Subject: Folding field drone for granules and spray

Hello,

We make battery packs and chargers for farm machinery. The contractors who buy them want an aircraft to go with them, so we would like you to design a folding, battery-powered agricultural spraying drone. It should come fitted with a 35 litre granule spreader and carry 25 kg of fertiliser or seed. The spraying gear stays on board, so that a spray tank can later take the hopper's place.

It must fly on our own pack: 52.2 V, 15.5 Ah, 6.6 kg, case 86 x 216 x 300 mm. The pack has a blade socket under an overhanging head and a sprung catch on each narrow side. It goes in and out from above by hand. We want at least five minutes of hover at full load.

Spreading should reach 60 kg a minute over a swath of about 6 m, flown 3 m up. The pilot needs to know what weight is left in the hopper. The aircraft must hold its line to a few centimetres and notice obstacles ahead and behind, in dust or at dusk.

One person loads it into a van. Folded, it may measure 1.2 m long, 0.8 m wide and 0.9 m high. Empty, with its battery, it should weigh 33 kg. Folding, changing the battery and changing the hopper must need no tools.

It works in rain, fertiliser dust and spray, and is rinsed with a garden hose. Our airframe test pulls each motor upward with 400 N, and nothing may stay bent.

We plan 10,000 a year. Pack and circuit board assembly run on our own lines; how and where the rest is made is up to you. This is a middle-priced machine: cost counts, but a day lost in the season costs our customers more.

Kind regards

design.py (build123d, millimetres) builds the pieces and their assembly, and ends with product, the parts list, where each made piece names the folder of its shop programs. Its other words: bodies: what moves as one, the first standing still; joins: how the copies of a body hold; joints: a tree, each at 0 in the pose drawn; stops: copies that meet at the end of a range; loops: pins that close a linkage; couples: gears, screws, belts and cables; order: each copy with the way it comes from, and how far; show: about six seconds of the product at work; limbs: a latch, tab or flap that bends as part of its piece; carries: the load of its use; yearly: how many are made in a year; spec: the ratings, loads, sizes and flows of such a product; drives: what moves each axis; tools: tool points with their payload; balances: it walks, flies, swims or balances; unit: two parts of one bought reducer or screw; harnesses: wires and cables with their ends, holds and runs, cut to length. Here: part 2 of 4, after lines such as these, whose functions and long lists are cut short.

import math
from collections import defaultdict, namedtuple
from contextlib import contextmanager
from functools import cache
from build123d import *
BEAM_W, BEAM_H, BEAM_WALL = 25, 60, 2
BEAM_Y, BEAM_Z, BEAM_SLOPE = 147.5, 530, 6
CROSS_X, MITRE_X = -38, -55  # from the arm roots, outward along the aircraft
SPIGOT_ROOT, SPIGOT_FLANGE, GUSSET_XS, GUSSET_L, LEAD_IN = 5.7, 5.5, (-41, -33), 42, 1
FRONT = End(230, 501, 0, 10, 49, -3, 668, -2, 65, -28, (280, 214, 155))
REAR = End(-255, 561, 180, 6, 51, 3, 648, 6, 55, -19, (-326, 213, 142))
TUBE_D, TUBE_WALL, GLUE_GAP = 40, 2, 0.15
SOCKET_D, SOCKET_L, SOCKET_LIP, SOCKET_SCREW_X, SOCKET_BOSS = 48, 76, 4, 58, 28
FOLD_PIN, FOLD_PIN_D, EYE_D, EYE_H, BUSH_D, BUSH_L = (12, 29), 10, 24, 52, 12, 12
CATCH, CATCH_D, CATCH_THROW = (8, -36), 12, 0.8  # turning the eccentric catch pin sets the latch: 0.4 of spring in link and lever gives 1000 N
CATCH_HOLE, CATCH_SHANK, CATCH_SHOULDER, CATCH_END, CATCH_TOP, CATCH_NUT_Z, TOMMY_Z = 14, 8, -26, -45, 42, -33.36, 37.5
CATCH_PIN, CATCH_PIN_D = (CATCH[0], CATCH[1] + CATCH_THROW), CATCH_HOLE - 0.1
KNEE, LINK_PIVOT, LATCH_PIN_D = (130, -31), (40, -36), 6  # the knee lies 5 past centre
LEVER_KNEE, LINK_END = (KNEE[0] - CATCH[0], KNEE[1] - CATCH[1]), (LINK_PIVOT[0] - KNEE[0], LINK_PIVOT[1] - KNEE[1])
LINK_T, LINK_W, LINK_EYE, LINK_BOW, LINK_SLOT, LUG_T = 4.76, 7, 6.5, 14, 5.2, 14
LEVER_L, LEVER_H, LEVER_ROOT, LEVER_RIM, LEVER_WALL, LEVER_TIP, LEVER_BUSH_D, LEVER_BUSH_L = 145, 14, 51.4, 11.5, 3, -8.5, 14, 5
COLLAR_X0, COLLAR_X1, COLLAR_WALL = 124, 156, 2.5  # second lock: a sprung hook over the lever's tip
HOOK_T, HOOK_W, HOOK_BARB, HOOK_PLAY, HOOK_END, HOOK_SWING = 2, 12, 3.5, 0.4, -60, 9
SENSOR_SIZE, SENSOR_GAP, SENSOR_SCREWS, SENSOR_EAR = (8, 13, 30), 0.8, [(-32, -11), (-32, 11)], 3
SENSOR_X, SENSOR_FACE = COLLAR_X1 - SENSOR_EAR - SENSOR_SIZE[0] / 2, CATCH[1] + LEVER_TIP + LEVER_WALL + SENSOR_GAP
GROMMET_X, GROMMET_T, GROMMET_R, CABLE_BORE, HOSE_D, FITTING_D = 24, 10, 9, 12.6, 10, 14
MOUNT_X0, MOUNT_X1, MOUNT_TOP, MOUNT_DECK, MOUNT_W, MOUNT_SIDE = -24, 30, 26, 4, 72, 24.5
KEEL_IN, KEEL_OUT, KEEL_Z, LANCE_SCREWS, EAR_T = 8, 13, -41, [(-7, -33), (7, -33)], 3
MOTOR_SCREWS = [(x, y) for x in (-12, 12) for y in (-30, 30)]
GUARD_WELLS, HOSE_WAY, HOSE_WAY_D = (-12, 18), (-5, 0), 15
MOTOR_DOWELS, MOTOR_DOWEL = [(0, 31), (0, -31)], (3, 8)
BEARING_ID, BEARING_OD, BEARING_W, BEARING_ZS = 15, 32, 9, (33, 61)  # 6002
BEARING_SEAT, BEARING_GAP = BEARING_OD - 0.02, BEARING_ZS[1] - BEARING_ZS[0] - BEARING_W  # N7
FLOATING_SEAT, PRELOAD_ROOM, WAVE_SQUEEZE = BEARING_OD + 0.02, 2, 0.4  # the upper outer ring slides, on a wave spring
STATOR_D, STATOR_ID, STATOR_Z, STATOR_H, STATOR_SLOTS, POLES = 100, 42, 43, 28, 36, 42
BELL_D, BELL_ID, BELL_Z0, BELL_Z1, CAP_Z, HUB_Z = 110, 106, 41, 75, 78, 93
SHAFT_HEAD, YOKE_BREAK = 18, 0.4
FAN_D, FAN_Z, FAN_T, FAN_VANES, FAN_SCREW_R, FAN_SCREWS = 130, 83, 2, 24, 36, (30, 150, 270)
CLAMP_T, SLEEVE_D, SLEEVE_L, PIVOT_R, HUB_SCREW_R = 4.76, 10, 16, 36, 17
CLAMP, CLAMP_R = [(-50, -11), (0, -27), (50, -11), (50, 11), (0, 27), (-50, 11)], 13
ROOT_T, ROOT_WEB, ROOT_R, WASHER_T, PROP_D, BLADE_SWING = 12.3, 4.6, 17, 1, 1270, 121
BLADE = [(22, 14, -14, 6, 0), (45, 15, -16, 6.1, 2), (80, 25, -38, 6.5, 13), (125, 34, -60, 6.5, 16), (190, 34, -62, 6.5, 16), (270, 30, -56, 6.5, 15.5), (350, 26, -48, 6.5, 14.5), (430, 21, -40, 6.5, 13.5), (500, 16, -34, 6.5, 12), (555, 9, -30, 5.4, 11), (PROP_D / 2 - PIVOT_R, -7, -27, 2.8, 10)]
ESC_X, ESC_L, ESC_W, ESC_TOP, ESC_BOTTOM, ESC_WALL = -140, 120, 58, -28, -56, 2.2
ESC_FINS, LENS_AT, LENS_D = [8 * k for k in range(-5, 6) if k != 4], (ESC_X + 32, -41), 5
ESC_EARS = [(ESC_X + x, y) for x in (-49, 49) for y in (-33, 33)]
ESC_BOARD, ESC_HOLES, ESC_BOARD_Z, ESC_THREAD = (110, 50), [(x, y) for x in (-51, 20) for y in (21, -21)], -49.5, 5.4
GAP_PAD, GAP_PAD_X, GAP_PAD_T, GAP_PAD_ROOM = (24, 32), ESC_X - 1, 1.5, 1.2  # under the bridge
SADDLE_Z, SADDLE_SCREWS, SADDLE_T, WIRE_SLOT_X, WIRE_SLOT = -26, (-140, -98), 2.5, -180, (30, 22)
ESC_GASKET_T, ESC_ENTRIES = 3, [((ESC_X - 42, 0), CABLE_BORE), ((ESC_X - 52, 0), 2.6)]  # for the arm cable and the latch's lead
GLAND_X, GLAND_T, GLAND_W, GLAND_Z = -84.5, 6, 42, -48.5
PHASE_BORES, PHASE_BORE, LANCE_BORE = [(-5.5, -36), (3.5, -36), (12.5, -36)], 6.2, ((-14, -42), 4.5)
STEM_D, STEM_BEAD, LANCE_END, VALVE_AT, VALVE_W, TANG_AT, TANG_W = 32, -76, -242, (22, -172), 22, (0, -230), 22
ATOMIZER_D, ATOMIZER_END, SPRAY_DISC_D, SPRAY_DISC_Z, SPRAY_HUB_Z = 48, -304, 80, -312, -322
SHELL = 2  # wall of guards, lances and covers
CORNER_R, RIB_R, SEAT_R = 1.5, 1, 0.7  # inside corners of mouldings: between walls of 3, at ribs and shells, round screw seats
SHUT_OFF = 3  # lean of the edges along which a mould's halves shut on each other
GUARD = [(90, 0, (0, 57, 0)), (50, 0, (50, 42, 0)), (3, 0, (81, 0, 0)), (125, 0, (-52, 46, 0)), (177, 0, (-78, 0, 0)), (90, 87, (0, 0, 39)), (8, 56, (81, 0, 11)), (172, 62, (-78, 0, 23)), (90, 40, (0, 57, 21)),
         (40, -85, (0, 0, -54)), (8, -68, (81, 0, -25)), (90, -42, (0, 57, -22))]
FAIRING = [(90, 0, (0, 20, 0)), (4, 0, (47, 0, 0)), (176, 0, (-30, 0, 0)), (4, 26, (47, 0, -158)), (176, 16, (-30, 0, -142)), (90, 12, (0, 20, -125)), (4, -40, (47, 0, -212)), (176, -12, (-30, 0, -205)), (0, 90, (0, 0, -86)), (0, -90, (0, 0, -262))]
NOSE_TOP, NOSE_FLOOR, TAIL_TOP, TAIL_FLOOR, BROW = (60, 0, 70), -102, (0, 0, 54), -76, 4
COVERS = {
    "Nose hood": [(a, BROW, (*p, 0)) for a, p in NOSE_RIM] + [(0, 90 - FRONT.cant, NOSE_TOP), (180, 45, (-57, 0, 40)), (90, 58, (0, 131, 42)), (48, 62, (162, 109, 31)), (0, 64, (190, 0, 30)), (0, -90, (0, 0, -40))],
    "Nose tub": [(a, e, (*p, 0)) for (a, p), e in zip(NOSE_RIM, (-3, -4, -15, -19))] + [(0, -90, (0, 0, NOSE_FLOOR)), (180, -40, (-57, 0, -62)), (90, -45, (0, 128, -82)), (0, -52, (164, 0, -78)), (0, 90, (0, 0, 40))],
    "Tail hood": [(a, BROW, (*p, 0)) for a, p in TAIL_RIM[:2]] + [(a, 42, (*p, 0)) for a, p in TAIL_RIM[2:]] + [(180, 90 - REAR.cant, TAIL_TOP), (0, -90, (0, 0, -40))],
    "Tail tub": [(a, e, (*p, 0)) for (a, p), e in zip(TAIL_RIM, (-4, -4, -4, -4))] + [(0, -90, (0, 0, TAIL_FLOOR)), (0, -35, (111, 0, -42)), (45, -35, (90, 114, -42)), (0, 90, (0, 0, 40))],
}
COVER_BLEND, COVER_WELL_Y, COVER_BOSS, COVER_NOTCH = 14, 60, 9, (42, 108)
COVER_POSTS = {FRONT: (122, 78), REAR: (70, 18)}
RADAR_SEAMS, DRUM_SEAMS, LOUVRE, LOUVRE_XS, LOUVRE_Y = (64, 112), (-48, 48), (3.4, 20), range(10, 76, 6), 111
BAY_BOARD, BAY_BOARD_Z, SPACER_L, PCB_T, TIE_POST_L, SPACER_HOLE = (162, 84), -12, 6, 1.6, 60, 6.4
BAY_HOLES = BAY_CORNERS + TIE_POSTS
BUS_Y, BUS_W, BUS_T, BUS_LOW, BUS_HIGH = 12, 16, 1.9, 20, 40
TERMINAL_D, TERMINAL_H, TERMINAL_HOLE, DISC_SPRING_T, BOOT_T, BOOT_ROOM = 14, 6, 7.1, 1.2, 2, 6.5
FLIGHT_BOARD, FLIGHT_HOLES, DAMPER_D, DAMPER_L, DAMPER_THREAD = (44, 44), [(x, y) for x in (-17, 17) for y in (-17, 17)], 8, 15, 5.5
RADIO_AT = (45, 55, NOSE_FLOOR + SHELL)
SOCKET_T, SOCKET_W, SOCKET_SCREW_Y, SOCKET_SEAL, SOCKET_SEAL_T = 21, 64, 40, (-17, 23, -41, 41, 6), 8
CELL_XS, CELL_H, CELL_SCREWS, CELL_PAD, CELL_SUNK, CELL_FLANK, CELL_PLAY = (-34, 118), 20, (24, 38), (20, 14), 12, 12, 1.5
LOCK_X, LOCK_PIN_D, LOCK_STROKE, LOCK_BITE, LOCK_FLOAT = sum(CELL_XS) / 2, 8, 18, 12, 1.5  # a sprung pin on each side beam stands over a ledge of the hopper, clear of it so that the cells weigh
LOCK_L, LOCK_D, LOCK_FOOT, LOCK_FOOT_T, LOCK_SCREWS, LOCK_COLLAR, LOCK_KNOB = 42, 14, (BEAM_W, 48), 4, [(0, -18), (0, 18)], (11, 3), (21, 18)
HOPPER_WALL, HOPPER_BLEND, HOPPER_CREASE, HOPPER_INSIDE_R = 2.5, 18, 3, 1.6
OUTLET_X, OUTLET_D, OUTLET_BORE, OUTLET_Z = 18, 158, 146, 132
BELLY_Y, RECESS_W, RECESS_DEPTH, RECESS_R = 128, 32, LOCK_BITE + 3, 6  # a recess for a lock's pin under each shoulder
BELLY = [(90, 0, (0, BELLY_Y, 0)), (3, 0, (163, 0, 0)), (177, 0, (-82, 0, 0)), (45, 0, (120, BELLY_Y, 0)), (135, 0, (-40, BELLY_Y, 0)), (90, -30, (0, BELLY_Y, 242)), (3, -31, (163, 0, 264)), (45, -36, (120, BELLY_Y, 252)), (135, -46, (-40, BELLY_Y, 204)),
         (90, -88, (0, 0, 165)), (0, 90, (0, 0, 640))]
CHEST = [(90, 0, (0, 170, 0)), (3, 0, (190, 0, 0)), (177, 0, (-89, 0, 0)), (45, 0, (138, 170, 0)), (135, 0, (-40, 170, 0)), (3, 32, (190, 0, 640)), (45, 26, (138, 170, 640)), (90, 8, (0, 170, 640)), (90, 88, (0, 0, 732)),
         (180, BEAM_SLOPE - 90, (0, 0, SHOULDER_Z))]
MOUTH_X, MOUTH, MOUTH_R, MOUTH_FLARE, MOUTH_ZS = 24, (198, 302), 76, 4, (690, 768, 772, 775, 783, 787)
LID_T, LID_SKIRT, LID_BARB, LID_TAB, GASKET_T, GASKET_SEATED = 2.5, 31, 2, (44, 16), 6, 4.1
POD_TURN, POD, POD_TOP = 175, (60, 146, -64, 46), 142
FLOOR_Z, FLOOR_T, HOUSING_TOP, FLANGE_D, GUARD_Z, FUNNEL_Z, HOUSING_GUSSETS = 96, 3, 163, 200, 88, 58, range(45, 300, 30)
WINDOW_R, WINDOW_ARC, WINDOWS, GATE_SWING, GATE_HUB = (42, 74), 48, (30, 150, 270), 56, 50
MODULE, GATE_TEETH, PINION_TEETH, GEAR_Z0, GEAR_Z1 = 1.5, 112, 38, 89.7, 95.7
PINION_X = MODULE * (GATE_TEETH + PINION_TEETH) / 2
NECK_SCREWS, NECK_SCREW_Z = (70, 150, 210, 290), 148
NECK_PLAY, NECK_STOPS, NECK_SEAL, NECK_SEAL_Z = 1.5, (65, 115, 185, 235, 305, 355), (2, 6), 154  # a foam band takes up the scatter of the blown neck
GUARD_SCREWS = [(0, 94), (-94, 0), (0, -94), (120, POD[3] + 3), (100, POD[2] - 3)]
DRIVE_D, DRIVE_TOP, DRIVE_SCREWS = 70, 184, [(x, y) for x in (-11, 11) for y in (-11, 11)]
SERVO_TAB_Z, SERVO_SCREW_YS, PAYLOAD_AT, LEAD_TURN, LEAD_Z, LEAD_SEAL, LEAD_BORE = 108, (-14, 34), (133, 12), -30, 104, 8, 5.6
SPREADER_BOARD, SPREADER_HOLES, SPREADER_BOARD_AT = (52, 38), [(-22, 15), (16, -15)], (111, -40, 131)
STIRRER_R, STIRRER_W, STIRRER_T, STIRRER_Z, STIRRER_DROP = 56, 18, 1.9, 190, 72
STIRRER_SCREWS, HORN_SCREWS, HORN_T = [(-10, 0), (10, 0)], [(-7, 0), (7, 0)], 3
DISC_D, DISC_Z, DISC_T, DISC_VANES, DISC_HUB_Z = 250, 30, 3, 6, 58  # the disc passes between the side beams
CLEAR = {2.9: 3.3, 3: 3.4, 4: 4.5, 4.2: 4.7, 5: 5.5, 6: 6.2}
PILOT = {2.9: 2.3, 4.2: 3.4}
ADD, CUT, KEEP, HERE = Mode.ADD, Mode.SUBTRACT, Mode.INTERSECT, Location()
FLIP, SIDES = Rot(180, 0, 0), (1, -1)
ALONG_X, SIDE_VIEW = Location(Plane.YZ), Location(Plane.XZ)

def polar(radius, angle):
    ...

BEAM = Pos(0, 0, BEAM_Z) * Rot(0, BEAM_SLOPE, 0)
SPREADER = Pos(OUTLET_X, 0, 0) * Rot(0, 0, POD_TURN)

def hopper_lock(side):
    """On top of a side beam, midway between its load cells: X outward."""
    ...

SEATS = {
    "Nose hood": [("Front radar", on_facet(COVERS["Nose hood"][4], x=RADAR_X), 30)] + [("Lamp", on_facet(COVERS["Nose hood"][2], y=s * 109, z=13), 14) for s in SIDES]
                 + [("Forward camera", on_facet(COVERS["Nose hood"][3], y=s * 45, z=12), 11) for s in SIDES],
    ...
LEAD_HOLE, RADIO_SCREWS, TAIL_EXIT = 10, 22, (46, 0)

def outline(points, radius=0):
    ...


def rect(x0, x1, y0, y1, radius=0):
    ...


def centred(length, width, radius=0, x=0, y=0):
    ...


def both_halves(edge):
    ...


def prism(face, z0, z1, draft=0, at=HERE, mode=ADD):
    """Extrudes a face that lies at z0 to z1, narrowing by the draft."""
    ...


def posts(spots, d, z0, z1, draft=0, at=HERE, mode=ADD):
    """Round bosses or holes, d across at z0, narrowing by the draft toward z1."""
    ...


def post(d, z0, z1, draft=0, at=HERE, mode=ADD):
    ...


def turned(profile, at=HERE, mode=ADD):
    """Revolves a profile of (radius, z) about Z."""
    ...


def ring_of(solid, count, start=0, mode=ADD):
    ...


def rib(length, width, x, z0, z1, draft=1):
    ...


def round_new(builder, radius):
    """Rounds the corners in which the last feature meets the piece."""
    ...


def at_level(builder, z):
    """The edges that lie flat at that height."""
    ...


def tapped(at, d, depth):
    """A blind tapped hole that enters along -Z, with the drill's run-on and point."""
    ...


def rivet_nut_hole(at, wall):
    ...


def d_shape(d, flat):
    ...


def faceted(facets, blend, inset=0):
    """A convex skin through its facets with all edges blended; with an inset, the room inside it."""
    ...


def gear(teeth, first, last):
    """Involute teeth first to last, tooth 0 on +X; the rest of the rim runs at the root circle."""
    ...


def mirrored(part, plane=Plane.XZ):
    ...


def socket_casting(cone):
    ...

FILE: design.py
def root_socket(cone):
    square = Rot(0, cone, 0)
    with BuildPart() as p:
        add(socket_casting(cone))
        post(TUBE_D + 2 * GLUE_GAP, SOCKET_LIP, SOCKET_L, at=ALONG_X, mode=CUT)
        for side in SIDES:
            posts([FOLD_PIN], EYE_D + 4, side * EYE_H / 2, side * EYE_H, at=square, mode=CUT)
        posts([FOLD_PIN], BUSH_D, -EYE_H, EYE_H, at=square, mode=CUT)
        posts([LINK_PIVOT], LATCH_PIN_D - 0.02, -LUG_T, LUG_T, at=square, mode=CUT)
        posts([(SOCKET_SCREW_X, 0)], 5, -SOCKET_BOSS, SOCKET_BOSS, mode=CUT)
    return p.part


def make_left_socket():
    return root_socket(FRONT.cone)


def make_right_socket():
    return root_socket(REAR.cone)


# The lever from above: the rim of its cheeks, and its back; from the side: half its height, outside and between the cheeks
LEVER_RIM_LINE = [(-10.5, LEVER_RIM), (8, LEVER_RIM), (26, -4), (96, -4), (114, LEVER_RIM), (130, LEVER_RIM), (132, LEVER_TIP + LEVER_WALL), (LEVER_L + 1, LEVER_TIP + LEVER_WALL)]
LEVER_BACK = [(LEVER_L + 1, LEVER_TIP), (128, LEVER_TIP), (100, -17), (45, -17), (-10.1, -10)]
LEVER_SIDE = [(-12, LEVER_ROOT / 2), (16, LEVER_ROOT / 2), (106, LEVER_H / 2), (131, LEVER_H / 2), (136, 16), (LEVER_L + 0.4, 16)]
LEVER_INSIDE = [(-14, LEVER_ROOT / 2 - 6.5), (14, LEVER_ROOT / 2 - 6.5), (30, LEVER_ROOT / 2 - 6.3), (110, LINK_SLOT / 2 + 0.3), (134, LINK_SLOT / 2 + 0.3)]


def lever_plan():
    face = outline(LEVER_RIM_LINE + LEVER_BACK)
    face = face.fillet_2d(9, [v for v in face.vertices() if v.X < LEVER_KNEE[0]])
    return face.fillet_2d(3, [v for v in face.vertices() if LEVER_KNEE[0] < v.X < LEVER_L])


def lever_channel():
    with BuildPart() as p:
        prism(both_halves(LEVER_INSIDE), -LEVER_RIM, 16, 1, SIDE_VIEW)
        prism(outline([(-20, 20), (LEVER_L + 1, 20), *((x, y + LEVER_WALL) for x, y in LEVER_BACK[:-1]), (-20, -6.5)]), -40, 40, mode=KEEP)
    return p.part


def make_latch_lever(drilled=True):
    """About the catch pin: a channel that tapers to the knee, and a tongue for the second lock and its sensor."""
    with BuildPart() as p:
        prism(both_halves(LEVER_SIDE), -LEVER_RIM, 18, 1, SIDE_VIEW)
        prism(lever_plan(), -40, 40, mode=KEEP)
        add(lever_channel(), mode=CUT)
        if drilled:
            post(LEVER_BUSH_D, -LEVER_ROOT, LEVER_ROOT, mode=CUT)
            posts([LEVER_KNEE], LATCH_PIN_D - 0.02, -LEVER_H, LEVER_H, mode=CUT)
    return p.part


def make_catch_pin():
    with BuildPart() as p:
        turned([(0, CATCH_END), (CATCH_SHANK / 2 - 0.8, CATCH_END), (CATCH_SHANK / 2, CATCH_END + 0.8), (CATCH_SHANK / 2, CATCH_SHOULDER), (0, CATCH_SHOULDER)])
        turned([(0, CATCH_SHOULDER), (CATCH_D / 2 - 0.5, CATCH_SHOULDER), (CATCH_D / 2, CATCH_SHOULDER + 0.5), (CATCH_D / 2, -CATCH_SHOULDER), (0, -CATCH_SHOULDER)], Pos(0, -CATCH_THROW, 0))
        post(CATCH_PIN_D, -CATCH_SHOULDER, CATCH_TOP)
        posts([(0, TOMMY_Z)], 4, -CATCH_PIN_D, CATCH_PIN_D, at=SIDE_VIEW, mode=CUT)
    return p.part


def link_outline():
    """Corners and their radii about the knee: two closed eyes, and between them a bow, which is the latch's spring."""
    (x, y), r, inner, outer = LINK_END, LINK_EYE, LINK_W / 2 - LINK_BOW, -LINK_W / 2 - LINK_BOW
    return [(r, r - 0.5, 5), (-5, r - 0.5, 5), (-24, inner, 12), (x + 24, inner, 12), (x + 3, y + r, 5), (x - r, y + r, 5), (x - r, y - 5, 5), (x + 20, outer, 12), (-22, outer, 12), (r, -4, 5)]


def make_latch_link():
    with BuildPart() as p:
        with BuildSketch() as s:
            add(outline([(x, y) for x, y, _ in link_outline()]))
            for x, y, radius in link_outline():
                fillet(s.vertices().sort_by_distance((x, y, 0))[0], radius)
            with Locations((0, 0), LINK_END):
                Circle(LATCH_PIN_D / 2 + 0.05, mode=CUT)
        extrude(amount=LINK_T)
    return p.part


HOOK_FACE, COLLAR_PAD, SENSOR_WAY = CATCH[1] + LEVER_TIP - HOOK_PLAY, CATCH[1] + LEVER_RIM, 5


def make_latch_collar(drilled=True):
    """On the tube: a pad that stops the lever, two ears for the sensor, and a hook that the thumb pushes toward the motor."""
    back, face = COLLAR_X1, COLLAR_X1 - HOOK_T
    with BuildPart() as p:
        post(TUBE_D + 2 * COLLAR_WALL + 0.8, COLLAR_X1, COLLAR_X0, 0.55, ALONG_X)
        prism(rect(COLLAR_PAD - 0.2, -TUBE_D / 2, -4.5, 4.5), COLLAR_X1, COLLAR_X0, 0.55, ALONG_X)
        for y, z in SENSOR_SCREWS:
            prism(rect(y - 5, -15, z - 3.8, z + 3.8, 2), COLLAR_X1, COLLAR_X1 - SENSOR_EAR, 1, ALONG_X)
        prism(outline([(back, -TUBE_D / 2), (back, HOOK_END), (face, HOOK_END), (face, HOOK_FACE - 7), (face - HOOK_BARB, HOOK_FACE - 0.8), (face - HOOK_BARB, HOOK_FACE - 0.05), (face, HOOK_FACE), (face - 0.4, -TUBE_D / 2)]), -HOOK_W / 2, HOOK_W / 2)
        post(TUBE_D + GLUE_GAP, COLLAR_X0, COLLAR_X1, -0.5, ALONG_X, CUT)
        posts(SENSOR_SCREWS, CLEAR[3], COLLAR_X1 - SENSOR_EAR, COLLAR_X1, at=ALONG_X, mode=CUT)
        if drilled:
            posts([(SENSOR_X, 0)], SENSOR_WAY, 0, TUBE_D, at=SIDE_VIEW, mode=CUT)
    return p.part


GROMMET_BORES = [((GROMMET_R, 0), CABLE_BORE), ((-GROMMET_R, 0), HOSE_D)]
GROMMET_D = TUBE_D - 2 * TUBE_WALL + 1.2


def make_arm_grommet():
    # A knife slit from each bore to the rim lets it go round cable and hose; the slits are left off
    with BuildPart() as p:
        post(GROMMET_D, 0, GROMMET_T)
        for at, d in GROMMET_BORES:
            posts([at], d, 0, GROMMET_T, mode=CUT)
    return p.part


def arm_tube(end):
    """Rolled carbon tube, bought drilled and with two rivet nuts. The root's holes are slots round the tube, for either roll of the rotor."""
    with BuildPart() as p:
        post(TUBE_D, SOCKET_LIP - end.length, MOUNT_X1, at=ALONG_X)
        post(TUBE_D - 2 * TUBE_WALL, -end.length, MOUNT_X1, at=ALONG_X, mode=CUT)
        for side in SIDES:
            posts([(SOCKET_SCREW_X - end.length, 0)], 5.2, -TUBE_D, TUBE_D, at=Rot(side * end.roll, 0, 0), mode=CUT)
            posts([(SENSOR_X - end.length, 0)], SENSOR_WAY + 2, 0, side * TUBE_D, at=Rot(side * end.roll, 0, 0) * SIDE_VIEW, mode=CUT)
        posts([(x, 0) for x in GUARD_WELLS], 4.2, -TUBE_D, TUBE_D, at=SIDE_VIEW, mode=CUT)
        posts([HOSE_WAY], HOSE_WAY_D + 5, 0, -TUBE_D, mode=CUT)
        prism(centred(WIRE_SLOT[0] + 16, WIRE_SLOT[1], 9, WIRE_SLOT_X - 6), 0, -TUBE_D, mode=CUT)
        posts([(x, 0) for x in SADDLE_SCREWS], 7, -TUBE_D / 2 + 1, -TUBE_D / 2 + 7)
        posts([(x, 0) for x in SADDLE_SCREWS], 4, -TUBE_D, 0, mode=CUT)
    return p.part


# ======== Arm tips
def mount_section():
    with BuildSketch() as s:
        Circle(TUBE_D / 2 + 2.7)
        add(rect(-MOUNT_W / 2, MOUNT_W / 2, MOUNT_TOP - MOUNT_DECK, MOUNT_TOP, 1))
        add(centred(2 * MOUNT_SIDE, 14, 1))
        for side in SIDES:
            add(rect(side * (MOUNT_SIDE - 3), side * (MOUNT_SIDE - 0.5), 0, MOUNT_TOP - 1))
            add(rect(side * KEEL_IN, side * KEEL_OUT, KEEL_Z, -10, 1))
        Circle(TUBE_D / 2 + GLUE_GAP, mode=CUT)
    return s.face()


def make_motor_mount():
    with BuildPart() as p:
        prism(mount_section(), MOUNT_X0, MOUNT_X1, at=ALONG_X)
        posts(MOTOR_SCREWS, CLEAR[5], MOUNT_TOP - MOUNT_DECK, MOUNT_TOP, mode=CUT)
        posts([(x, 0) for x in GUARD_WELLS] + LANCE_SCREWS, 4, -MOUNT_SIDE, MOUNT_SIDE, at=SIDE_VIEW, mode=CUT)
        posts(MOTOR_DOWELS, MOTOR_DOWEL[0] - 0.02, MOUNT_TOP - MOUNT_DECK, MOUNT_TOP, mode=CUT)
        posts([HOSE_WAY], HOSE_WAY_D, 0, -TUBE_D, mode=CUT)
    return p.part


BASE_CAST_Z, BASE_TOP, SPRING_SEAT = MOUNT_TOP - 0.8, BEARING_ZS[1] + BEARING_W, BEARING_ZS[1] - PRELOAD_ROOM


@cache
def base_casting():
    seat, hub = BEARING_OD / 2, STATOR_ID / 2
    with BuildPart() as p:
        prism(centred(38, 74, 7), BASE_CAST_Z, MOUNT_TOP + 4, 2)
        posts(MOTOR_SCREWS, 11, MOUNT_TOP, MOUNT_TOP + 10, 2)
        for x, y in MOTOR_SCREWS:
            prism(centred(16, 3, x=24), MOUNT_TOP, MOUNT_TOP + 9, 2, Rot(0, 0, math.degrees(math.atan2(y, x))))
        posts(MOTOR_SCREWS, 3.9, MOUNT_TOP + 10, BASE_CAST_Z, 3, mode=CUT)
        turned([(0, BASE_CAST_Z), (hub + 2, BASE_CAST_Z), (hub + 1.5, STATOR_Z), (hub + 0.8, STATOR_Z), (hub + 0.3, BASE_TOP), (0, BASE_TOP)])
        turned([(0, 0), (seat - 0.3, 0), (seat - 0.3, BASE_CAST_Z), (seat - 0.9, BEARING_ZS[0] + BEARING_W - 0.4), (seat - 2.2, BEARING_ZS[0] + BEARING_W - 0.4), (seat - 1.9, SPRING_SEAT + 0.4), (seat - 0.7, SPRING_SEAT + 0.4), (seat - 0.3, BASE_TOP), (0, BASE_TOP)], mode=CUT)
    return p.part


def make_motor_base():
    with BuildPart() as p:
        add(base_casting())
        split(bisect_by=Plane.XY.offset(MOUNT_TOP))
        post(BEARING_SEAT, MOUNT_TOP, BEARING_ZS[0] + BEARING_W, mode=CUT)
        post(FLOATING_SEAT, SPRING_SEAT, BASE_TOP, mode=CUT)
        turned([(STATOR_ID / 2 - 0.02, STATOR_Z), (STATOR_ID, STATOR_Z), (STATOR_ID, BASE_TOP), (STATOR_ID / 2 - 0.02, BASE_TOP)], mode=CUT)
        chamfer(p.edges().filter_by(GeomType.CIRCLE).group_by(Axis.Z)[-1], 0.5)
        turned([(0, MOUNT_TOP), (BEARING_OD / 2 + 0.5, MOUNT_TOP), (BEARING_OD / 2 - 0.5, MOUNT_TOP + 1), (0, MOUNT_TOP + 1)], mode=CUT)
        posts(MOTOR_SCREWS, 5, MOUNT_TOP, MOUNT_TOP + 10, mode=CUT)
        posts(MOTOR_DOWELS, MOTOR_DOWEL[0] + 0.1, MOUNT_TOP, MOUNT_TOP + 5, mode=CUT)
    return p.part


def make_stator():
    with BuildPart() as tooth:
        prism(rect(30, 48, -2.5, 2.5, 1), STATOR_Z - 3, STATOR_Z + STATOR_H + 2.5)
        prism(rect(47, STATOR_D / 2 - 0.1, -3.3, 3.3), STATOR_Z, STATOR_Z + STATOR_H)
    with BuildPart() as p:
        post(66, STATOR_Z, STATOR_Z + STATOR_H)
        ring_of(tooth.part, STATOR_SLOTS)
        post(STATOR_ID, STATOR_Z, STATOR_Z + STATOR_H, mode=CUT)
    return p.part


def make_magnet_ring():
    with BuildPart() as p:
        post(BELL_ID - 0.1, STATOR_Z, STATOR_Z + STATOR_H)
        post(STATOR_D + 1, STATOR_Z, STATOR_Z + STATOR_H, mode=CUT)
        ring_of(rib(4, 1.2, STATOR_D / 2, STATOR_Z, STATOR_Z + STATOR_H, 0), POLES, mode=CUT)
    return p.part


def make_rotor_yoke():
    with BuildPart() as p:
        post(BELL_D, BELL_Z0, BELL_Z1)
        post(BELL_ID, BELL_Z0, BELL_Z1, mode=CUT)
        chamfer(p.edges().filter_by(GeomType.CIRCLE).group_by(SortBy.RADIUS)[-1], YOKE_BREAK)
    return p.part


CAP_SPIGOT_D, CAP_SPIGOT_Z = BELL_ID - 0.06, BELL_Z1 - 3.5


@cache
def cap_casting():
    with BuildPart() as p:
        turned([(49.2, BELL_Z1), (50.6, BELL_Z1), (50.9, CAP_SPIGOT_Z), (BELL_ID / 2 + 0.3, CAP_SPIGOT_Z), (BELL_ID / 2 + 0.5, BELL_Z1), (BELL_D / 2, BELL_Z1), (BELL_D / 2, CAP_Z), (49.5, CAP_Z)])
        ring_of(rib(42, 9, 31, BELL_Z1, CAP_Z, 3), 6, 30)
        ring_of(rib(32, 4, 26, BELL_Z1, FAN_Z - 0.5, 3), 6, 30)
        turned([(0, BASE_TOP), (9.6, BASE_TOP), (10, BASE_TOP + 2), (13, BELL_Z1), (12.4, HUB_Z), (0, HUB_Z)])
        posts([(0, s * HUB_SCREW_R) for s in SIDES], 14, BELL_Z1, HUB_Z, 2)
        posts([polar(FAN_SCREW_R, a) for a in FAN_SCREWS], 8, BELL_Z1, FAN_Z, 2)
        post(BEARING_ID - 0.8, HUB_Z, BASE_TOP, 2, mode=CUT)
        posts([(0, s * HUB_SCREW_R) for s in SIDES], 4.7, HUB_Z, BELL_Z1, 2, mode=CUT)
    return p.part


def make_rotor_cap():
    with BuildPart() as p:
        add(cap_casting())
        turned([(CAP_SPIGOT_D / 2, BELL_Z1), (BELL_D, BELL_Z1), (BELL_D, CAP_SPIGOT_Z), (CAP_SPIGOT_D / 2 - 0.5, CAP_SPIGOT_Z), (CAP_SPIGOT_D / 2, CAP_SPIGOT_Z + 0.5)], mode=CUT)
        post(BEARING_ID, BASE_TOP, HUB_Z, mode=CUT)
        posts([(0, s * HUB_SCREW_R) for s in SIDES], 6, BASE_TOP, HUB_Z, mode=CUT)
        posts([polar(FAN_SCREW_R, a) for a in FAN_SCREWS], 3, BELL_Z1, FAN_Z, mode=CUT)
    return p.part


SHAFT_JOURNAL, SHAFT_SEAT, SHAFT_TOP, SHAFT_THREAD = BEARING_ID - 0.01, BEARING_ID + 0.02, HUB_Z + 3, 13
SHAFT_FOOT = BEARING_ZS[0] + 0.5  # short of the bearing's face, so that the screw clamps both inner rings and their spacer
SHAFT = [(SHAFT_JOURNAL / 2 - 0.5, SHAFT_FOOT), (SHAFT_JOURNAL / 2, SHAFT_FOOT + 0.5), (SHAFT_JOURNAL / 2, BASE_TOP), (SHAFT_SEAT / 2, BASE_TOP + 1), (SHAFT_SEAT / 2, HUB_Z), (SHAFT_HEAD / 2, HUB_Z), (SHAFT_HEAD / 2, SHAFT_TOP)]


def make_rotor_shaft():
    with BuildPart() as p:
        turned([(0, SHAFT_FOOT), *SHAFT, (0, SHAFT_TOP)])
        tapped(Pos(0, 0, SHAFT_FOOT) * FLIP, 6, SHAFT_THREAD)
    return p.part


def make_motor_fan():
    with BuildPart() as p:
        turned([(27, FAN_Z), (FAN_D / 2, FAN_Z), (FAN_D / 2, FAN_Z + FAN_T), (27.2, FAN_Z + FAN_T)])
        ring_of(rib(20, 1.4, FAN_D / 2 - 11, FAN_Z, CAP_Z), FAN_VANES)
        posts([polar(FAN_SCREW_R, a) for a in FAN_SCREWS], CLEAR[3], FAN_Z, FAN_Z + FAN_T, mode=CUT)
        posts([(s * PIVOT_R, 0) for s in SIDES], 8, FAN_Z, FAN_Z + FAN_T, mode=CUT)  # room for the blades' bolts
    return p.part


CLAMP_HOLES = [(s * PIVOT_R, 0) for s in SIDES] + [(0, s * HUB_SCREW_R) for s in SIDES]


def make_blade_clamp():
    with BuildPart() as p:
        prism(outline(CLAMP, CLAMP_R), 0, CLAMP_T)
        posts(CLAMP_HOLES, CLEAR[6], 0, CLAMP_T, mode=CUT)
        post(SHAFT_HEAD + 0.2, 0, CLAMP_T, mode=CUT)
    return p.part


def camber(row, share):
    """The point of a blade section's mean line at that share of the chord. The line runs out flat at the trailing edge, so that the air doesn't twist the pitch out of the blade."""
    x, lead, trail, _, pitch = row
    y = lead + (trail - lead) * share
    return Vector(x, y, y * math.tan(math.radians(pitch)) + (lead - trail) * min(pitch, 8) / 50 * share * (1 - share) ** 2)


def blade_section(row):
    turns, points = [2 * math.pi * (k + 6) / 24 for k in range(24)], []
    for turn in turns:
        share = (1 - math.cos(turn)) / 2
        points.append(camber(row, share) + Vector(0, 0, row[3] / 2 * math.sin(turn) * (1.42 - 1.1 * share)))  # thickest at 0.3 of the chord, which keeps the mass forward against flutter
    return Wire([Edge.make_spline(points, periodic=True, parameters=list(range(25)))])


@cache
def make_ccw_blade():
    with BuildPart() as p:
        prism(rect(-ROOT_R, 100, -ROOT_R, ROOT_R, ROOT_R - 3), 0, ROOT_T / 2, 0.8)
        prism(rect(4 - ROOT_R, 110, 4 - ROOT_R, ROOT_R - 4, ROOT_R - 7), ROOT_T / 2, ROOT_WEB / 2, 2, mode=CUT)
        post(SLEEVE_D + 8, ROOT_WEB / 2, ROOT_T / 2, 2)
        prism(outline([(24, ROOT_T / 2), (56, ROOT_WEB / 2), (56.1, 0), (110, 0), (110, ROOT_T), (24, ROOT_T)]), -2 * ROOT_R, 2 * ROOT_R, at=SIDE_VIEW, mode=CUT)
        mirror(about=Plane.XY)
        add(Solid.make_loft([blade_section(row) for row in BLADE]))
        post(SLEEVE_D + 0.2, -ROOT_T, ROOT_T, mode=CUT)
    return p.part


def make_cw_blade():
    return mirrored(make_ccw_blade())


ESC_POSTS = [(ESC_X + x, y) for x, y in ESC_HOLES]


def make_controller_case(drilled=True):
    with BuildPart() as p:
        prism(centred(ESC_L, ESC_W, 5, ESC_X), ESC_TOP, ESC_BOTTOM, 1.8)
        for x in ESC_FINS:
            prism(centred(3.2, ESC_W + 12, x=ESC_X + x), ESC_TOP, ESC_BOTTOM - 4, 1.2)
        for x in sorted({x for x, _ in ESC_EARS}):
            prism(centred(10, ESC_W + 17, 4, x), ESC_TOP, ESC_TOP - 3, 3)
        prism(centred(ESC_L - 2 * ESC_WALL, ESC_W - 2 * ESC_WALL, 3, ESC_X), ESC_TOP, ESC_BOTTOM + ESC_WALL, 1.8, mode=CUT)
        prism(centred(14, GLAND_W, x=ESC_X + ESC_L / 2), ESC_TOP, GLAND_Z, 3, mode=CUT)  # seat of the gland
        posts(ESC_POSTS, 7.5, ESC_BOTTOM + 1, ESC_BOARD_Z, 3)
        posts(ESC_POSTS, 7.5, ESC_BOTTOM + 1, ESC_BOTTOM - 3, 3)  # these keep the tapped holes blind
        prism(centred(GAP_PAD[0] + 0.6, GAP_PAD[1] + 0.6, 2, GAP_PAD_X), ESC_BOTTOM + 1, ESC_BOARD_Z - GAP_PAD_ROOM, 3)
        if drilled:
            for x, y in ESC_POSTS:
                tapped(Pos(x, y, ESC_BOARD_Z), 3, ESC_THREAD)
            posts(ESC_EARS, CLEAR[2.9], ESC_TOP, ESC_TOP - 3, mode=CUT)
            posts([LENS_AT], LENS_D, -ESC_W, ESC_W, at=SIDE_VIEW, mode=CUT)
    return p.part


def make_controller_gasket():
    """Closes the whole top of the case, and grips the cables that come down from the tube."""
    with BuildPart() as p:
        prism(centred(ESC_L, ESC_W, 5, ESC_X), 0, ESC_GASKET_T)
        for at, d in ESC_ENTRIES:
            posts([at], d, 0, ESC_GASKET_T, mode=CUT)
    return p.part


GLAND_EDGE = [(side * (GLAND_W / 2 + wider), z) for side, wider, z in ((-1, -0.8, GLAND_Z - 0.3), (1, -0.8, GLAND_Z - 0.3), (1, 0.3, ESC_TOP), (-1, 0.3, ESC_TOP))]
GLAND_BORES, GLAND_AT = [*((at, PHASE_BORE) for at in PHASE_BORES), LANCE_BORE], Pos(GLAND_X, 0, 0) * ALONG_X


def make_controller_gland():
    """Closes the end of the case round each phase lead and the lance's leads."""
    with BuildPart() as p:
        prism(outline(GLAND_EDGE, 0.5), 0, GLAND_T)
        for at, d in GLAND_BORES:
            posts([at], d, 0, GLAND_T, mode=CUT)
    return p.part


def make_controller_saddle():
    top, on_tube = SADDLE_Z + SADDLE_T, [(x, 0) for x in SADDLE_SCREWS]
    with BuildPart() as p:
        prism(centred(ESC_L, ESC_W + 17, 5, ESC_X), SADDLE_Z, top, 1)
        prism(centred(ESC_L - 3, 38, 4, ESC_X), top, -10, 1)
        prism(centred(ESC_L - 7, 34, 2, ESC_X), -10, top, 1, mode=CUT)
        posts(on_tube, 13, top, -15, 1)
        fillet(at_level(p, top).filter_by(lambda e: e.bounding_box().size.Y < TUBE_D and abs(e.center().Y) < TUBE_D / 2), RIB_R)
        posts(ESC_EARS, 7, top, top + 4, 1)
        fillet(at_level(p, top).filter_by(lambda e: e.is_closed and abs(e.center().Y) > TUBE_D / 2), SEAT_R)
        posts(ESC_EARS, 7, SADDLE_Z, ESC_TOP, 1)  # the case stops on these with its gasket squeezed by a third
        post(TUBE_D, -2 * ESC_L, 0, at=ALONG_X, mode=CUT)
        prism(centred(*WIRE_SLOT, 8, WIRE_SLOT_X), SADDLE_Z, top, mode=CUT)
        posts(on_tube, 8.2, SADDLE_Z, top, 1, mode=CUT)
        posts(on_tube, CLEAR[4], SADDLE_Z, 0, mode=CUT)
        posts(ESC_EARS, PILOT[2.9], ESC_TOP, top + 4, mode=CUT)
    return p.part


WELL_D = 9.5


def wells(shell, spots, floor, top, skin, at, screw_d):
    """Sunk screw seats of a shell: each has its floor at that level and opens through the skin toward top."""
    up = math.copysign(SHELL, top - floor)
    with BuildPart() as bosses:
        posts(spots, WELL_D + 2 * SHELL, floor, top, -1, at)
        add(skin, mode=KEEP)
    with BuildPart() as bores:
        posts(spots, WELL_D, floor + up, top, -1)
        fillet(at_level(bores, floor + up), SEAT_R)
    add(bosses.part)
    round_new(shell, RIB_R)
    add(at * bores.part, mode=CUT)
    posts(spots, CLEAR[screw_d], floor, floor + up, at=at, mode=CUT)


@cache
def guard_skin(inset=0):
    return faceted(GUARD, 14, inset)

def guard_openings(mode=ADD):
    """For the motor, the lance, the tube and the leads."""
    post(96, 20, 50, mode=mode)
    post(STEM_D + 2, -30, -70, mode=mode)
    post(TUBE_D + 1, -90, -60, at=ALONG_X, mode=mode)
    prism(rect(-90, -68, -46, -8), 0, 18, SHUT_OFF, SIDE_VIEW, mode)


@cache
def make_right_guard():
    with BuildPart() as p:
        add(guard_skin())
        add(guard_skin(SHELL), mode=CUT)
        prism(centred(300, 300), 0.1, 100, at=SIDE_VIEW, mode=KEEP)
        wells(p, [(x, 0) for x in GUARD_WELLS], MOUNT_SIDE, 70, guard_skin(SHELL / 2), SIDE_VIEW, 4)
        guard_openings(CUT)
    return p.part


def make_left_guard():
    return mirrored(make_right_guard())


@cache
def lance_skin(inset=0):
    with BuildPart() as p:
        add(faceted(FAIRING, 11, inset))
        post(STEM_D - 2 * inset, KEEL_Z + 20, -140, at=Rot(0, 0, 90))
        turned([(0, STEM_BEAD + 8), *((STEM_D / 2 + r - inset, STEM_BEAD + z) for r, z in ((-1, 8), (2, 3), (2, -3), (-1, -8))), (0, STEM_BEAD - 8)], Rot(0, 0, 90))
    return p.part


EAR_EDGE = [(8, KEEL_Z - 9), (8, KEEL_Z), (13, KEEL_Z + 3), (13, KEEL_Z + 15)]
EAR_RIM = EAR_EDGE + [(-x, z) for x, z in EAR_EDGE[::-1]]
VALVE_IN, VALVE_OUT = (VALVE_AT[0] - 11, 0, -140), (VALVE_AT[0] + 8.5, 0, -214)


@cache
def make_right_lance():
    with BuildPart() as p:
        add(lance_skin())
        add(lance_skin(SHELL), mode=CUT)
        prism(rect(-60, 60, LANCE_END, KEEL_Z), 0.1, 40, SHUT_OFF, SIDE_VIEW, KEEP)
        prism(outline(EAR_RIM, 2), KEEL_OUT, KEEL_OUT + EAR_T, 2, SIDE_VIEW)
        wells(p, [VALVE_AT, TANG_AT], VALVE_W / 2, 30, lance_skin(SHELL / 2), SIDE_VIEW, 4)
        posts(LANCE_SCREWS, CLEAR[4], 0, STEM_D, at=SIDE_VIEW, mode=CUT)
        posts([(VALVE_OUT[0] + 1.5, 0)], 19, -208, -250, mode=CUT)
    return p.part


def make_left_lance():
    return mirrored(make_right_lance())


def make_spray_disc():
    with BuildPart() as p:
        turned([(0, SPRAY_HUB_Z), (4.5, SPRAY_HUB_Z), (5.5, SPRAY_DISC_Z - 2), (SPRAY_DISC_D / 2, SPRAY_DISC_Z - 2), (SPRAY_DISC_D / 2, SPRAY_DISC_Z), (0, SPRAY_DISC_Z)])
        ring_of(rib(4, 1.4, SPRAY_DISC_D / 2 - 3, SPRAY_DISC_Z, SPRAY_DISC_Z + 4), 36)
        ring_of(rib(20, 1.4, 21, SPRAY_DISC_Z, SPRAY_DISC_Z + 3), 12)
        prism(d_shape(6.1, 2.55), SPRAY_HUB_Z + 2, SPRAY_DISC_Z, mode=CUT)
        post(CLEAR[3], SPRAY_HUB_Z, SPRAY_DISC_Z, mode=CUT)
    return p.part


# ======== Covers
@cache
def cover_skin(name, inset=0):
    return faceted(COVERS[name], COVER_BLEND, inset)


def cover_plan(name):
    """A cover's end of the frame, whether it lies above or below the seam, its wells on the cross beam and its posts at the seam."""
    end = FRONT if name.startswith("Nose") else REAR
    x, y = COVER_POSTS[end]
    return end, 1 if name.endswith("hood") else -1, [(CROSS_X, s * COVER_WELL_Y) for s in SIDES], [(x, s * y) for s in SIDES]


def cover_holes(name):
    return [(seat * Pos(x, 0, 0), d) for _, seat, half in SEATS[name] for x, d in ((-half, CLEAR[3]), (0, LEAD_HOLE), (half, CLEAR[3]))]


def louvres():
    """A blind grille on each shoulder of the nose hood."""
    with BuildPart() as p:
        for side in SIDES:
            for x in LOUVRE_XS:
                prism(centred(*LOUVRE, x=x, y=side * LOUVRE_Y), 40, 80, 1)
        add(cover_skin("Nose hood", -1), mode=KEEP)
        add(cover_skin("Nose hood", SHELL / 2), mode=CUT)
    return p.part


@cache
def cover_moulding(name):
    end, up, on_beam, at_seam = cover_plan(name)
    with BuildPart() as p:
        add(cover_skin(name))
        add(cover_skin(name, SHELL), mode=CUT)
        split(bisect_by=Plane.XY, keep=Keep.TOP if up > 0 else Keep.BOTTOM)
        wells(p, on_beam, up * BEAM_H / 2, up * 120, cover_skin(name, SHELL / 2), HERE, 4)
        wells(p, at_seam, max(up, 0) * COVER_BOSS, up * 120, cover_skin(name, SHELL / 2), HERE, 4.2)
        if up < 0:
            posts(at_seam, 8.4, -SHELL, COVER_BOSS, 1)
            fillet(at_level(p, 0).filter_by(lambda e: e.is_closed).group_by(SortBy.RADIUS)[0], RIB_R)
            posts(at_seam, PILOT[4.2], -SHELL, COVER_BOSS, mode=CUT)
        for side in SIDES:  # notches for the cross beam, the nodes and the cables
            prism(rect(-90, COVER_NOTCH[0], side * (COVER_NOTCH[1] + 10), side * 160), 0, up * 34, 3, mode=CUT)
            if up < 0:
                prism(rect(-90, -30, side * (COVER_NOTCH[1] - 8), side * 161), 0, -62, 3, mode=CUT)
        if name == "Nose hood":
            add(louvres())
        if name == "Tail hood":
            prism(centred(30, SOCKET_W + 4, 3, CROSS_X + 1), 70, 38, 1, mode=CUT)
        if name == "Tail tub":
            prism(centred(26, 50, 10, *TAIL_EXIT), TAIL_FLOOR, TAIL_FLOOR + SHELL, 3, mode=CUT)
        if name == "Nose tub":
            posts([(RADIO_AT[0], RADIO_AT[1] + s * RADIO_SCREWS) for s in SIDES], CLEAR[3], NOSE_FLOOR, RADIO_AT[2], mode=CUT)
        if up < 0:  # vents and drains
            floor = NOSE_FLOOR if end is FRONT else TAIL_FLOOR
            for k in range(-4, 5):
                prism(centred(18, 3.5, 1.5, 0, 9 * k), floor, floor + SHELL, 3, mode=CUT)
    return p.part


def cover(name):
    with BuildPart() as p:
        add(cover_moulding(name))
        for at, d in cover_holes(name):
            post(d, 1, -2 * SHELL, at=at, mode=CUT)
    return p.part


def make_nose_hood():
    return cover("Nose hood")


def make_nose_tub():
    return cover("Nose tub")


def make_tail_hood():
    return cover("Tail hood")


def make_tail_tub():
    return cover("Tail tub")


# ======== Hopper and spreader
def mouth(grow):
    return centred(MOUTH[0] + 2 * grow, MOUTH[1] + 2 * grow, MOUTH_R + grow, MOUTH_X)


def neck_screws(radius):
    return [Rot(0, 0, a) * Pos(radius, 0, NECK_SCREW_Z) * ALONG_X for a in NECK_SCREWS]


def hopper_belly(inset):
    """A recess in each flank runs up into the shoulder, which keeps it stiff; its lower wall is the ledge that a lock's pin stops."""
    half, ledge = RECESS_W / 2 + inset, (LOCK_D - LOCK_PIN_D) / 2 - LOCK_FLOAT - inset
    with BuildPart() as recess:
        prism(rect(-half, half, ledge, 2 * CELL_H, RECESS_R + inset), BELLY_Y - BEAM_Y - RECESS_DEPTH - inset, 0, -2, ALONG_X)
        fillet(recess.edges().group_by(Axis.X)[0], HOPPER_CREASE + 1 + inset)
    with BuildPart() as p:
        add(faceted(BELLY, HOPPER_BLEND, inset))
        for side in SIDES:
            add(hopper_lock(side) * recess.part, mode=CUT)
            round_new(p, max(HOPPER_WALL + 1 - inset, HOPPER_INSIDE_R))
    return p.part


@cache
def hopper_skin(inset=0, past=0):
    mitre = inset * math.tan(math.radians(22.5))
    rows = zip(MOUTH_ZS, (0, mitre, mitre, -inset / 4, -inset / 4, past), (0, 0, MOUTH_FLARE, MOUTH_FLARE, 0, 0))
    with BuildPart() as pocket:
        half, inner = (size / 2 + CELL_PLAY + 0.8 * inset for size in CELL_PAD)
        prism(rect(-half, half, BEAM_Y - inner, 2 * BEAM_Y, 2 * HOPPER_WALL + inset), CELL_H + CELL_SUNK + inset, 0, -CELL_FLANK)
        fillet(pocket.edges().group_by(Axis.Z)[-1], HOPPER_CREASE + inset)
    with BuildPart() as p:
        add(faceted(CHEST, HOPPER_BLEND, inset))
        for x in CELL_XS:  # pockets for the load cells' pads, shut on the inner side, which place the hopper both ways
            for turn in (0, 180):
                add(BEAM * Pos(x, 0, BEAM_H / 2) * Rot(0, 0, turn) * pocket.part, mode=CUT)
                fillet(p.edges(Select.NEW), max(HOPPER_WALL + 1 - inset, HOPPER_INSIDE_R))
        add(hopper_belly(inset))
        fillet(p.edges(Select.NEW), HOPPER_CREASE + inset)
        loft([Pos(0, 0, z + rise) * mouth(grow - inset) for z, rise, grow in rows], ruled=True)
        fillet(p.edges(Select.NEW), HOPPER_CREASE + inset)
        posts([(OUTLET_X, 0)], OUTLET_D - 2 * inset, OUTLET_Z + inset, 200)
        fillet(p.edges(Select.NEW), HOPPER_CREASE + inset)
        fillet(p.edges().group_by(Axis.Z)[0], 2 * HOPPER_WALL - inset)
    return p.part


def make_hopper():
    with BuildPart() as p:
        add(hopper_skin())
        add(hopper_skin(HOPPER_WALL, 1), mode=CUT)
        posts([(OUTLET_X, 0)], OUTLET_BORE, OUTLET_Z, OUTLET_Z + HOPPER_WALL, mode=CUT)
        for at in neck_screws(OUTLET_D / 2):
            rivet_nut_hole(SPREADER * at, HOPPER_WALL)
    return p.part


LID_Z = MOUTH_ZS[-1] + GASKET_SEATED
LID_HOOKS = [Pos(MOUTH_X, 0, 0) * Rot(0, 0, a) * Pos(MOUTH[a % 180 > 0] / 2 + MOUTH_FLARE, along, 0) for a, along in ((0, -45), (0, 45), (90, 0), (180, -45), (180, 45), (270, 0))]
HOOK_Z, GASKET = MOUTH_ZS[2] - LID_BARB, (-11, 2)


def hook_window(at, mode=ADD):
    """The room over a barb; its three sides that stand free of the skirt lean."""
    top, tip, half = LID_Z + LID_T, -LID_BARB - 0.1, 9.3
    lean = (top - HOOK_Z) * math.tan(math.radians(SHUT_OFF))
    rims = [Pos(0, 0, HOOK_Z) * rect(tip, 2.8, -half, half), Pos(0, 0, top) * rect(tip - lean, 3.1, -half - lean, half + lean)]
    add(at * Solid.make_loft([rim.outer_wire() for rim in rims], ruled=True), mode=mode)


def make_lid():
    with BuildPart() as p:
        prism(mouth(MOUTH_FLARE + 3 + LID_T), LID_Z + LID_T - LID_SKIRT, LID_Z + LID_T, 1.5)
        fillet(p.edges().group_by(Axis.Z)[-1], 2)
        prism(centred(LID_TAB[0], MOUTH[1] + 2 * (MOUTH_FLARE + 3 + LID_T + LID_TAB[1]), 8, MOUTH_X), LID_Z + LID_T - LID_SKIRT, LID_Z + LID_T - LID_SKIRT + 3, 1.5)  # a tab at each end to peel it off
        prism(mouth(MOUTH_FLARE + 3), LID_Z + LID_T - LID_SKIRT, LID_Z, 1.5, mode=CUT)
        prism(mouth(GASKET[0] + 0.5), LID_Z, LID_Z - 7, 1)  # the gasket is stretched over this rim
        prism(mouth(GASKET[0] - 0.9), LID_Z - 7, LID_Z, 1, mode=CUT)
        for y in (-70, 0, 70):
            prism(centred(MOUTH[0] - 23, 1.6, x=MOUTH_X, y=y), LID_Z, LID_Z - 6, 1)
        for at in LID_HOOKS:  # barbs under the mouth's bead, each below a window that lies outside the sealing rim
            prism(outline([(3.5, HOOK_Z), (-LID_BARB, HOOK_Z), (-LID_BARB, HOOK_Z - 0.8), (3.5, HOOK_Z - 6.5)]), -9, 9, at=at * SIDE_VIEW)
            hook_window(at, CUT)
    return p.part


def make_lid_gasket():
    with BuildPart() as p:
        prism(mouth(GASKET[1]), 0, GASKET_T)
        prism(mouth(GASKET[0]), 0, GASKET_T, mode=CUT)
    return p.part


def pod(inset):
    x0, x1, y0, y1 = POD
    return rect(x0 - 30 + inset, x1 - inset, y0 + inset, y1 - inset, 14 - inset)


def pod_ears(z):
    for x, y in GUARD_SCREWS[3:]:
        prism(centred(7, 9, 2, x, y), GUARD_Z, z, 1)


def cut_windows(z0, z1):
    with BuildSketch() as s:
        Circle(WINDOW_R[1])
        Circle(WINDOW_R[0], mode=CUT)
        add(outline([(0, 0), polar(100, -WINDOW_ARC / 2), polar(100, WINDOW_ARC / 2)]), mode=KEEP)
        fillet(s.vertices(), 3)
    for angle in WINDOWS:
        prism(s.face(), z0, z1, at=Rot(0, 0, angle), mode=CUT)


HOUSING_DRAFT = 0.6
HOUSING_BORE = OUTLET_D + 2 * NECK_PLAY
HOUSING_D = HOUSING_BORE + 7
HOUSING_SCREW_R = HOUSING_D / 2 - (NECK_SCREW_Z - FLOOR_Z - 4) * math.tan(math.radians(HOUSING_DRAFT))
SERVO_POSTS = [(PINION_X, y) for y in SERVO_SCREW_YS]
SPREADER_POSTS = [(SPREADER_BOARD_AT[0] + x, SPREADER_BOARD_AT[1] - y) for x, y in SPREADER_HOLES]


def lead_way(mode=ADD):
    prism(rect(HOUSING_BORE / 2 - 3.5, HOUSING_D / 2 + 2, -4.5, 4.5), FLOOR_Z - 1, LEAD_Z + 6, 3, Rot(0, 0, LEAD_TURN), mode)


def radius_of(edge):
    return math.hypot((edge @ 0.5).X, (edge @ 0.5).Y)


def make_spreader_housing(drilled=True):
    deck, roof = FLOOR_Z + FLOOR_T, POD_TOP - FLOOR_T
    with BuildPart() as gusset:
        add(rib(20, 2.6, FLANGE_D / 2 - 10, deck - 1, POD_TOP, HOUSING_DRAFT))
        prism(outline([(HOUSING_D / 2 - 2, deck - 1), (FLANGE_D / 2 - 2, deck - 1), (HOUSING_D / 2 + 1, POD_TOP - 9), (HOUSING_D / 2 - 2, POD_TOP - 9)]), -2, 2, at=SIDE_VIEW, mode=KEEP)
    with BuildPart() as p:
        prism(pod(0), GUARD_Z, POD_TOP, 1)
        fillet(p.edges().group_by(Axis.Z)[-1], 3)
        post(HOUSING_D, FLOOR_Z, HOUSING_TOP, HOUSING_DRAFT)
        post(FLANGE_D, GUARD_Z, deck, 1)
        fillet(p.edges().filter_by(lambda e: deck + 1 < (e @ 0.5).Z < POD_TOP + 1 and radius_of(e) < HOUSING_D / 2 and e.geom_type != GeomType.LINE), 2)  # pod to barrel
        fillet(at_level(p, deck).filter_by(lambda e: radius_of(e) < FLANGE_D / 2 - 1), CORNER_R)
        add([Rot(0, 0, a) * gusset.part for a in HOUSING_GUSSETS])
        round_new(p, RIB_R)
        with BuildPart(mode=CUT) as gear_room:
            post(FLANGE_D - 2 * FLOOR_T, GUARD_Z, FLOOR_Z, 1)
            posts(GUARD_SCREWS[:3], 8, FLOOR_Z, GUARD_Z, 1, mode=CUT)
            fillet(at_level(gear_room, FLOOR_Z), RIB_R)
        with BuildPart(mode=CUT) as pod_room:  # inside the pod the barrel leans the other way
            prism(pod(FLOOR_T), GUARD_Z, roof, 1)
            post(HOUSING_D - 1, roof, GUARD_Z, HOUSING_DRAFT, mode=CUT)
            fillet(pod_room.edges() - at_level(pod_room, GUARD_Z), CORNER_R)
        with BuildPart(mode=CUT) as bore:
            post(HOUSING_BORE, HOUSING_TOP, deck, HOUSING_DRAFT)
            fillet(at_level(bore, deck), CORNER_R)
        post(HOUSING_BORE + 2 * LEAD_IN, HOUSING_TOP, HOUSING_TOP - 3, 25, mode=CUT)
        add([Rot(0, 0, a) * rib(9, 2.8, HOUSING_BORE / 2 - 4, deck - 1, OUTLET_Z, HOUSING_DRAFT) for a in NECK_STOPS])
        round_new(p, RIB_R)
        turned([(GATE_HUB / 2, FLOOR_Z), (GATE_HUB / 2 - 0.1, GEAR_Z0), (GATE_HUB / 2 - 2.4, GEAR_Z0), (GATE_HUB / 2 - 2.5, FLOOR_Z)])
        fillet(at_level(p, FLOOR_Z).filter_by(lambda e: radius_of(e) < GATE_HUB), SEAT_R)
        pod_ears(deck)
        posts(SERVO_POSTS, 6.2, roof + 1, SERVO_TAB_Z, 0.6)
        round_new(p, SEAT_R)
        posts(SPREADER_POSTS, 6.5, roof + 1, SPREADER_BOARD_AT[2], 1)
        round_new(p, SEAT_R)
        posts(GUARD_SCREWS, PILOT[2.9], GUARD_Z, GUARD_Z + 9, mode=CUT)
        posts(SERVO_POSTS, PILOT[2.9], SERVO_TAB_Z, SERVO_TAB_Z + 9, mode=CUT)
        posts(SPREADER_POSTS, PILOT[2.9], SPREADER_BOARD_AT[2], roof + 1, mode=CUT)
        cut_windows(FLOOR_Z, deck)
        post(16, FLOOR_Z, deck, mode=CUT)
        posts(DRIVE_SCREWS, CLEAR[4], FLOOR_Z, deck, mode=CUT)
        posts([PAYLOAD_AT], 12.2, roof, POD_TOP, mode=CUT)
        lead_way(CUT)
        if drilled:
            for at in neck_screws(HOUSING_D / 2):
                post(CLEAR[4], 1, -6, at=at, mode=CUT)
    return p.part


LEAD_SEAL_EDGE = [(-5.1, FLOOR_Z + 0.5 - LEAD_Z), (5.1, FLOOR_Z + 0.5 - LEAD_Z), (4.3, 6.6), (-4.3, 6.6)]
LEAD_SEAL_AT = Rot(0, 0, LEAD_TURN) * Pos(HOUSING_BORE / 2 - 3.6, 0, LEAD_Z) * ALONG_X


def make_lead_seal():
    """Fills the way of the disc motor's leads, so that no granules reach the gears."""
    with BuildPart() as p:
        prism(outline(LEAD_SEAL_EDGE, 1), 0, LEAD_SEAL)
        post(LEAD_BORE, 0, LEAD_SEAL, mode=CUT)
    return p.part


def make_spreader_guard():
    bore = WINDOW_R[1] + 2
    with BuildPart() as p:
        post(FLANGE_D, GUARD_Z, GUARD_Z - FLOOR_T, 2)
        prism(pod(0), GUARD_Z, GUARD_Z - FLOOR_T, 1)
        pod_ears(GUARD_Z - FLOOR_T)
        post(2 * bore + 8, GUARD_Z, GEAR_Z0 - 0.2, 2)  # the gate's rim runs on this ledge
        post(2 * bore + 7, GUARD_Z, FUNNEL_Z, 0.7)
        for z, radius in ((GUARD_Z, RIB_R), (GUARD_Z - FLOOR_T, CORNER_R)):
            fillet(at_level(p, z).filter_by(lambda e: e.is_closed), radius)
        turned([(0, FUNNEL_Z), (bore + 0.5, FUNNEL_Z), (bore, GUARD_Z), (bore + 0.1, GEAR_Z0), (0, GEAR_Z0)], mode=CUT)
        posts(GUARD_SCREWS, CLEAR[2.9], GUARD_Z - FLOOR_T, GUARD_Z, mode=CUT)
    return p.part


def make_gate():
    with BuildPart() as p:
        prism(gear(GATE_TEETH, -21, 3), GEAR_Z0, GEAR_Z1)
        turned([(GATE_HUB / 2 + 3, GEAR_Z0), (GATE_HUB / 2 + 3.2, GEAR_Z1 - 3), (WINDOW_R[1] + 3.3, GEAR_Z1 - 3), (WINDOW_R[1] + 3.5, GEAR_Z0)], mode=CUT)
        post(GATE_HUB + 0.6, GEAR_Z0, GEAR_Z1, 1, mode=CUT)
        chamfer(p.edges(Select.LAST).group_by(Axis.Z)[-1], SEAT_R)  # clears the root of the hub
        cut_windows(GEAR_Z0, GEAR_Z1)
    return p.part


def make_gate_pinion():
    with BuildPart() as p:
        prism(gear(PINION_TEETH, 0, PINION_TEETH - 1), GEAR_Z0, GEAR_Z1, at=Rot(0, 0, 180 / PINION_TEETH))
        post(46, GEAR_Z0, GEAR_Z1 - HORN_T, 3, mode=CUT)
        post(6.1, GEAR_Z0, GEAR_Z1, mode=CUT)
        posts(HORN_SCREWS, CLEAR[3], GEAR_Z0, GEAR_Z1, mode=CUT)
    return p.part


def make_stirrer():
    with BuildPart() as p:
        for grow, mode in ((STIRRER_T, ADD), (0, CUT)):
            prism(rect(-STIRRER_R - grow, STIRRER_R + grow, -2 * STIRRER_DROP, grow, 3 + grow), -STIRRER_W / 2, STIRRER_W / 2, at=SIDE_VIEW, mode=mode)
        split(bisect_by=Plane.XY.offset(-STIRRER_DROP))
        post(8.2, 0, STIRRER_T, mode=CUT)
        posts(STIRRER_SCREWS, CLEAR[4], 0, STIRRER_T, mode=CUT)
    return p.part


def make_spreader_disc():
    top = DISC_Z + DISC_T
    with BuildPart() as p:
        ring_of(rib(DISC_D / 2 - 9, 2.6, DISC_D / 4 + 2.5, top, DISC_HUB_Z), DISC_VANES)
        turned([(0, top), (DISC_D / 2, top), (DISC_D / 2, top + 9), (82, top + 20), (0, top + 20)], mode=KEEP)
        turned([(0, DISC_Z), (DISC_D / 2, DISC_Z), (DISC_D / 2, top), (9, top), (8.5, DISC_HUB_Z), (0, DISC_HUB_Z)])
        fillet(p.edges().filter_by(GeomType.HYPERBOLA).filter_by(lambda e: e.length < 21 and e.bounding_box().size.Z > 19), 2 * CORNER_R)
        fillet(at_level(p, top).sort_by(SortBy.LENGTH)[:-1], CORNER_R)
        prism(d_shape(10.1, 4.05), top + 7, DISC_HUB_Z, mode=CUT)
        post(CLEAR[5], DISC_Z, DISC_HUB_Z, mode=CUT)
        post(12, DISC_Z, top + 4, 2, mode=CUT)
    return p.part


# ======== Boards
def board(size, holes, d):
    with BuildPart() as p:
        prism(centred(*size, 2), 0, PCB_T)
        posts(holes, d, 0, PCB_T, mode=CUT)
    return p.part


BUS_PADS = [(s * BUS_Y, BUS_LOW - BAY_BOARD_Z) for s in SIDES]


def make_power_board():
    with BuildPart() as p:
        add(board(BAY_BOARD, BAY_HOLES, SPACER_HOLE))
        posts(BUS_PADS, TERMINAL_HOLE, 0, PCB_T, mode=CUT)
    return p.part


def make_hub_board():
    with BuildPart() as p:
        add(board(BAY_BOARD, BAY_HOLES, SPACER_HOLE))
        posts(FLIGHT_HOLES, 3.2, 0, PCB_T, mode=CUT)
    return p.part


def make_flight_board():
    return board(FLIGHT_BOARD, FLIGHT_HOLES, 3.2)
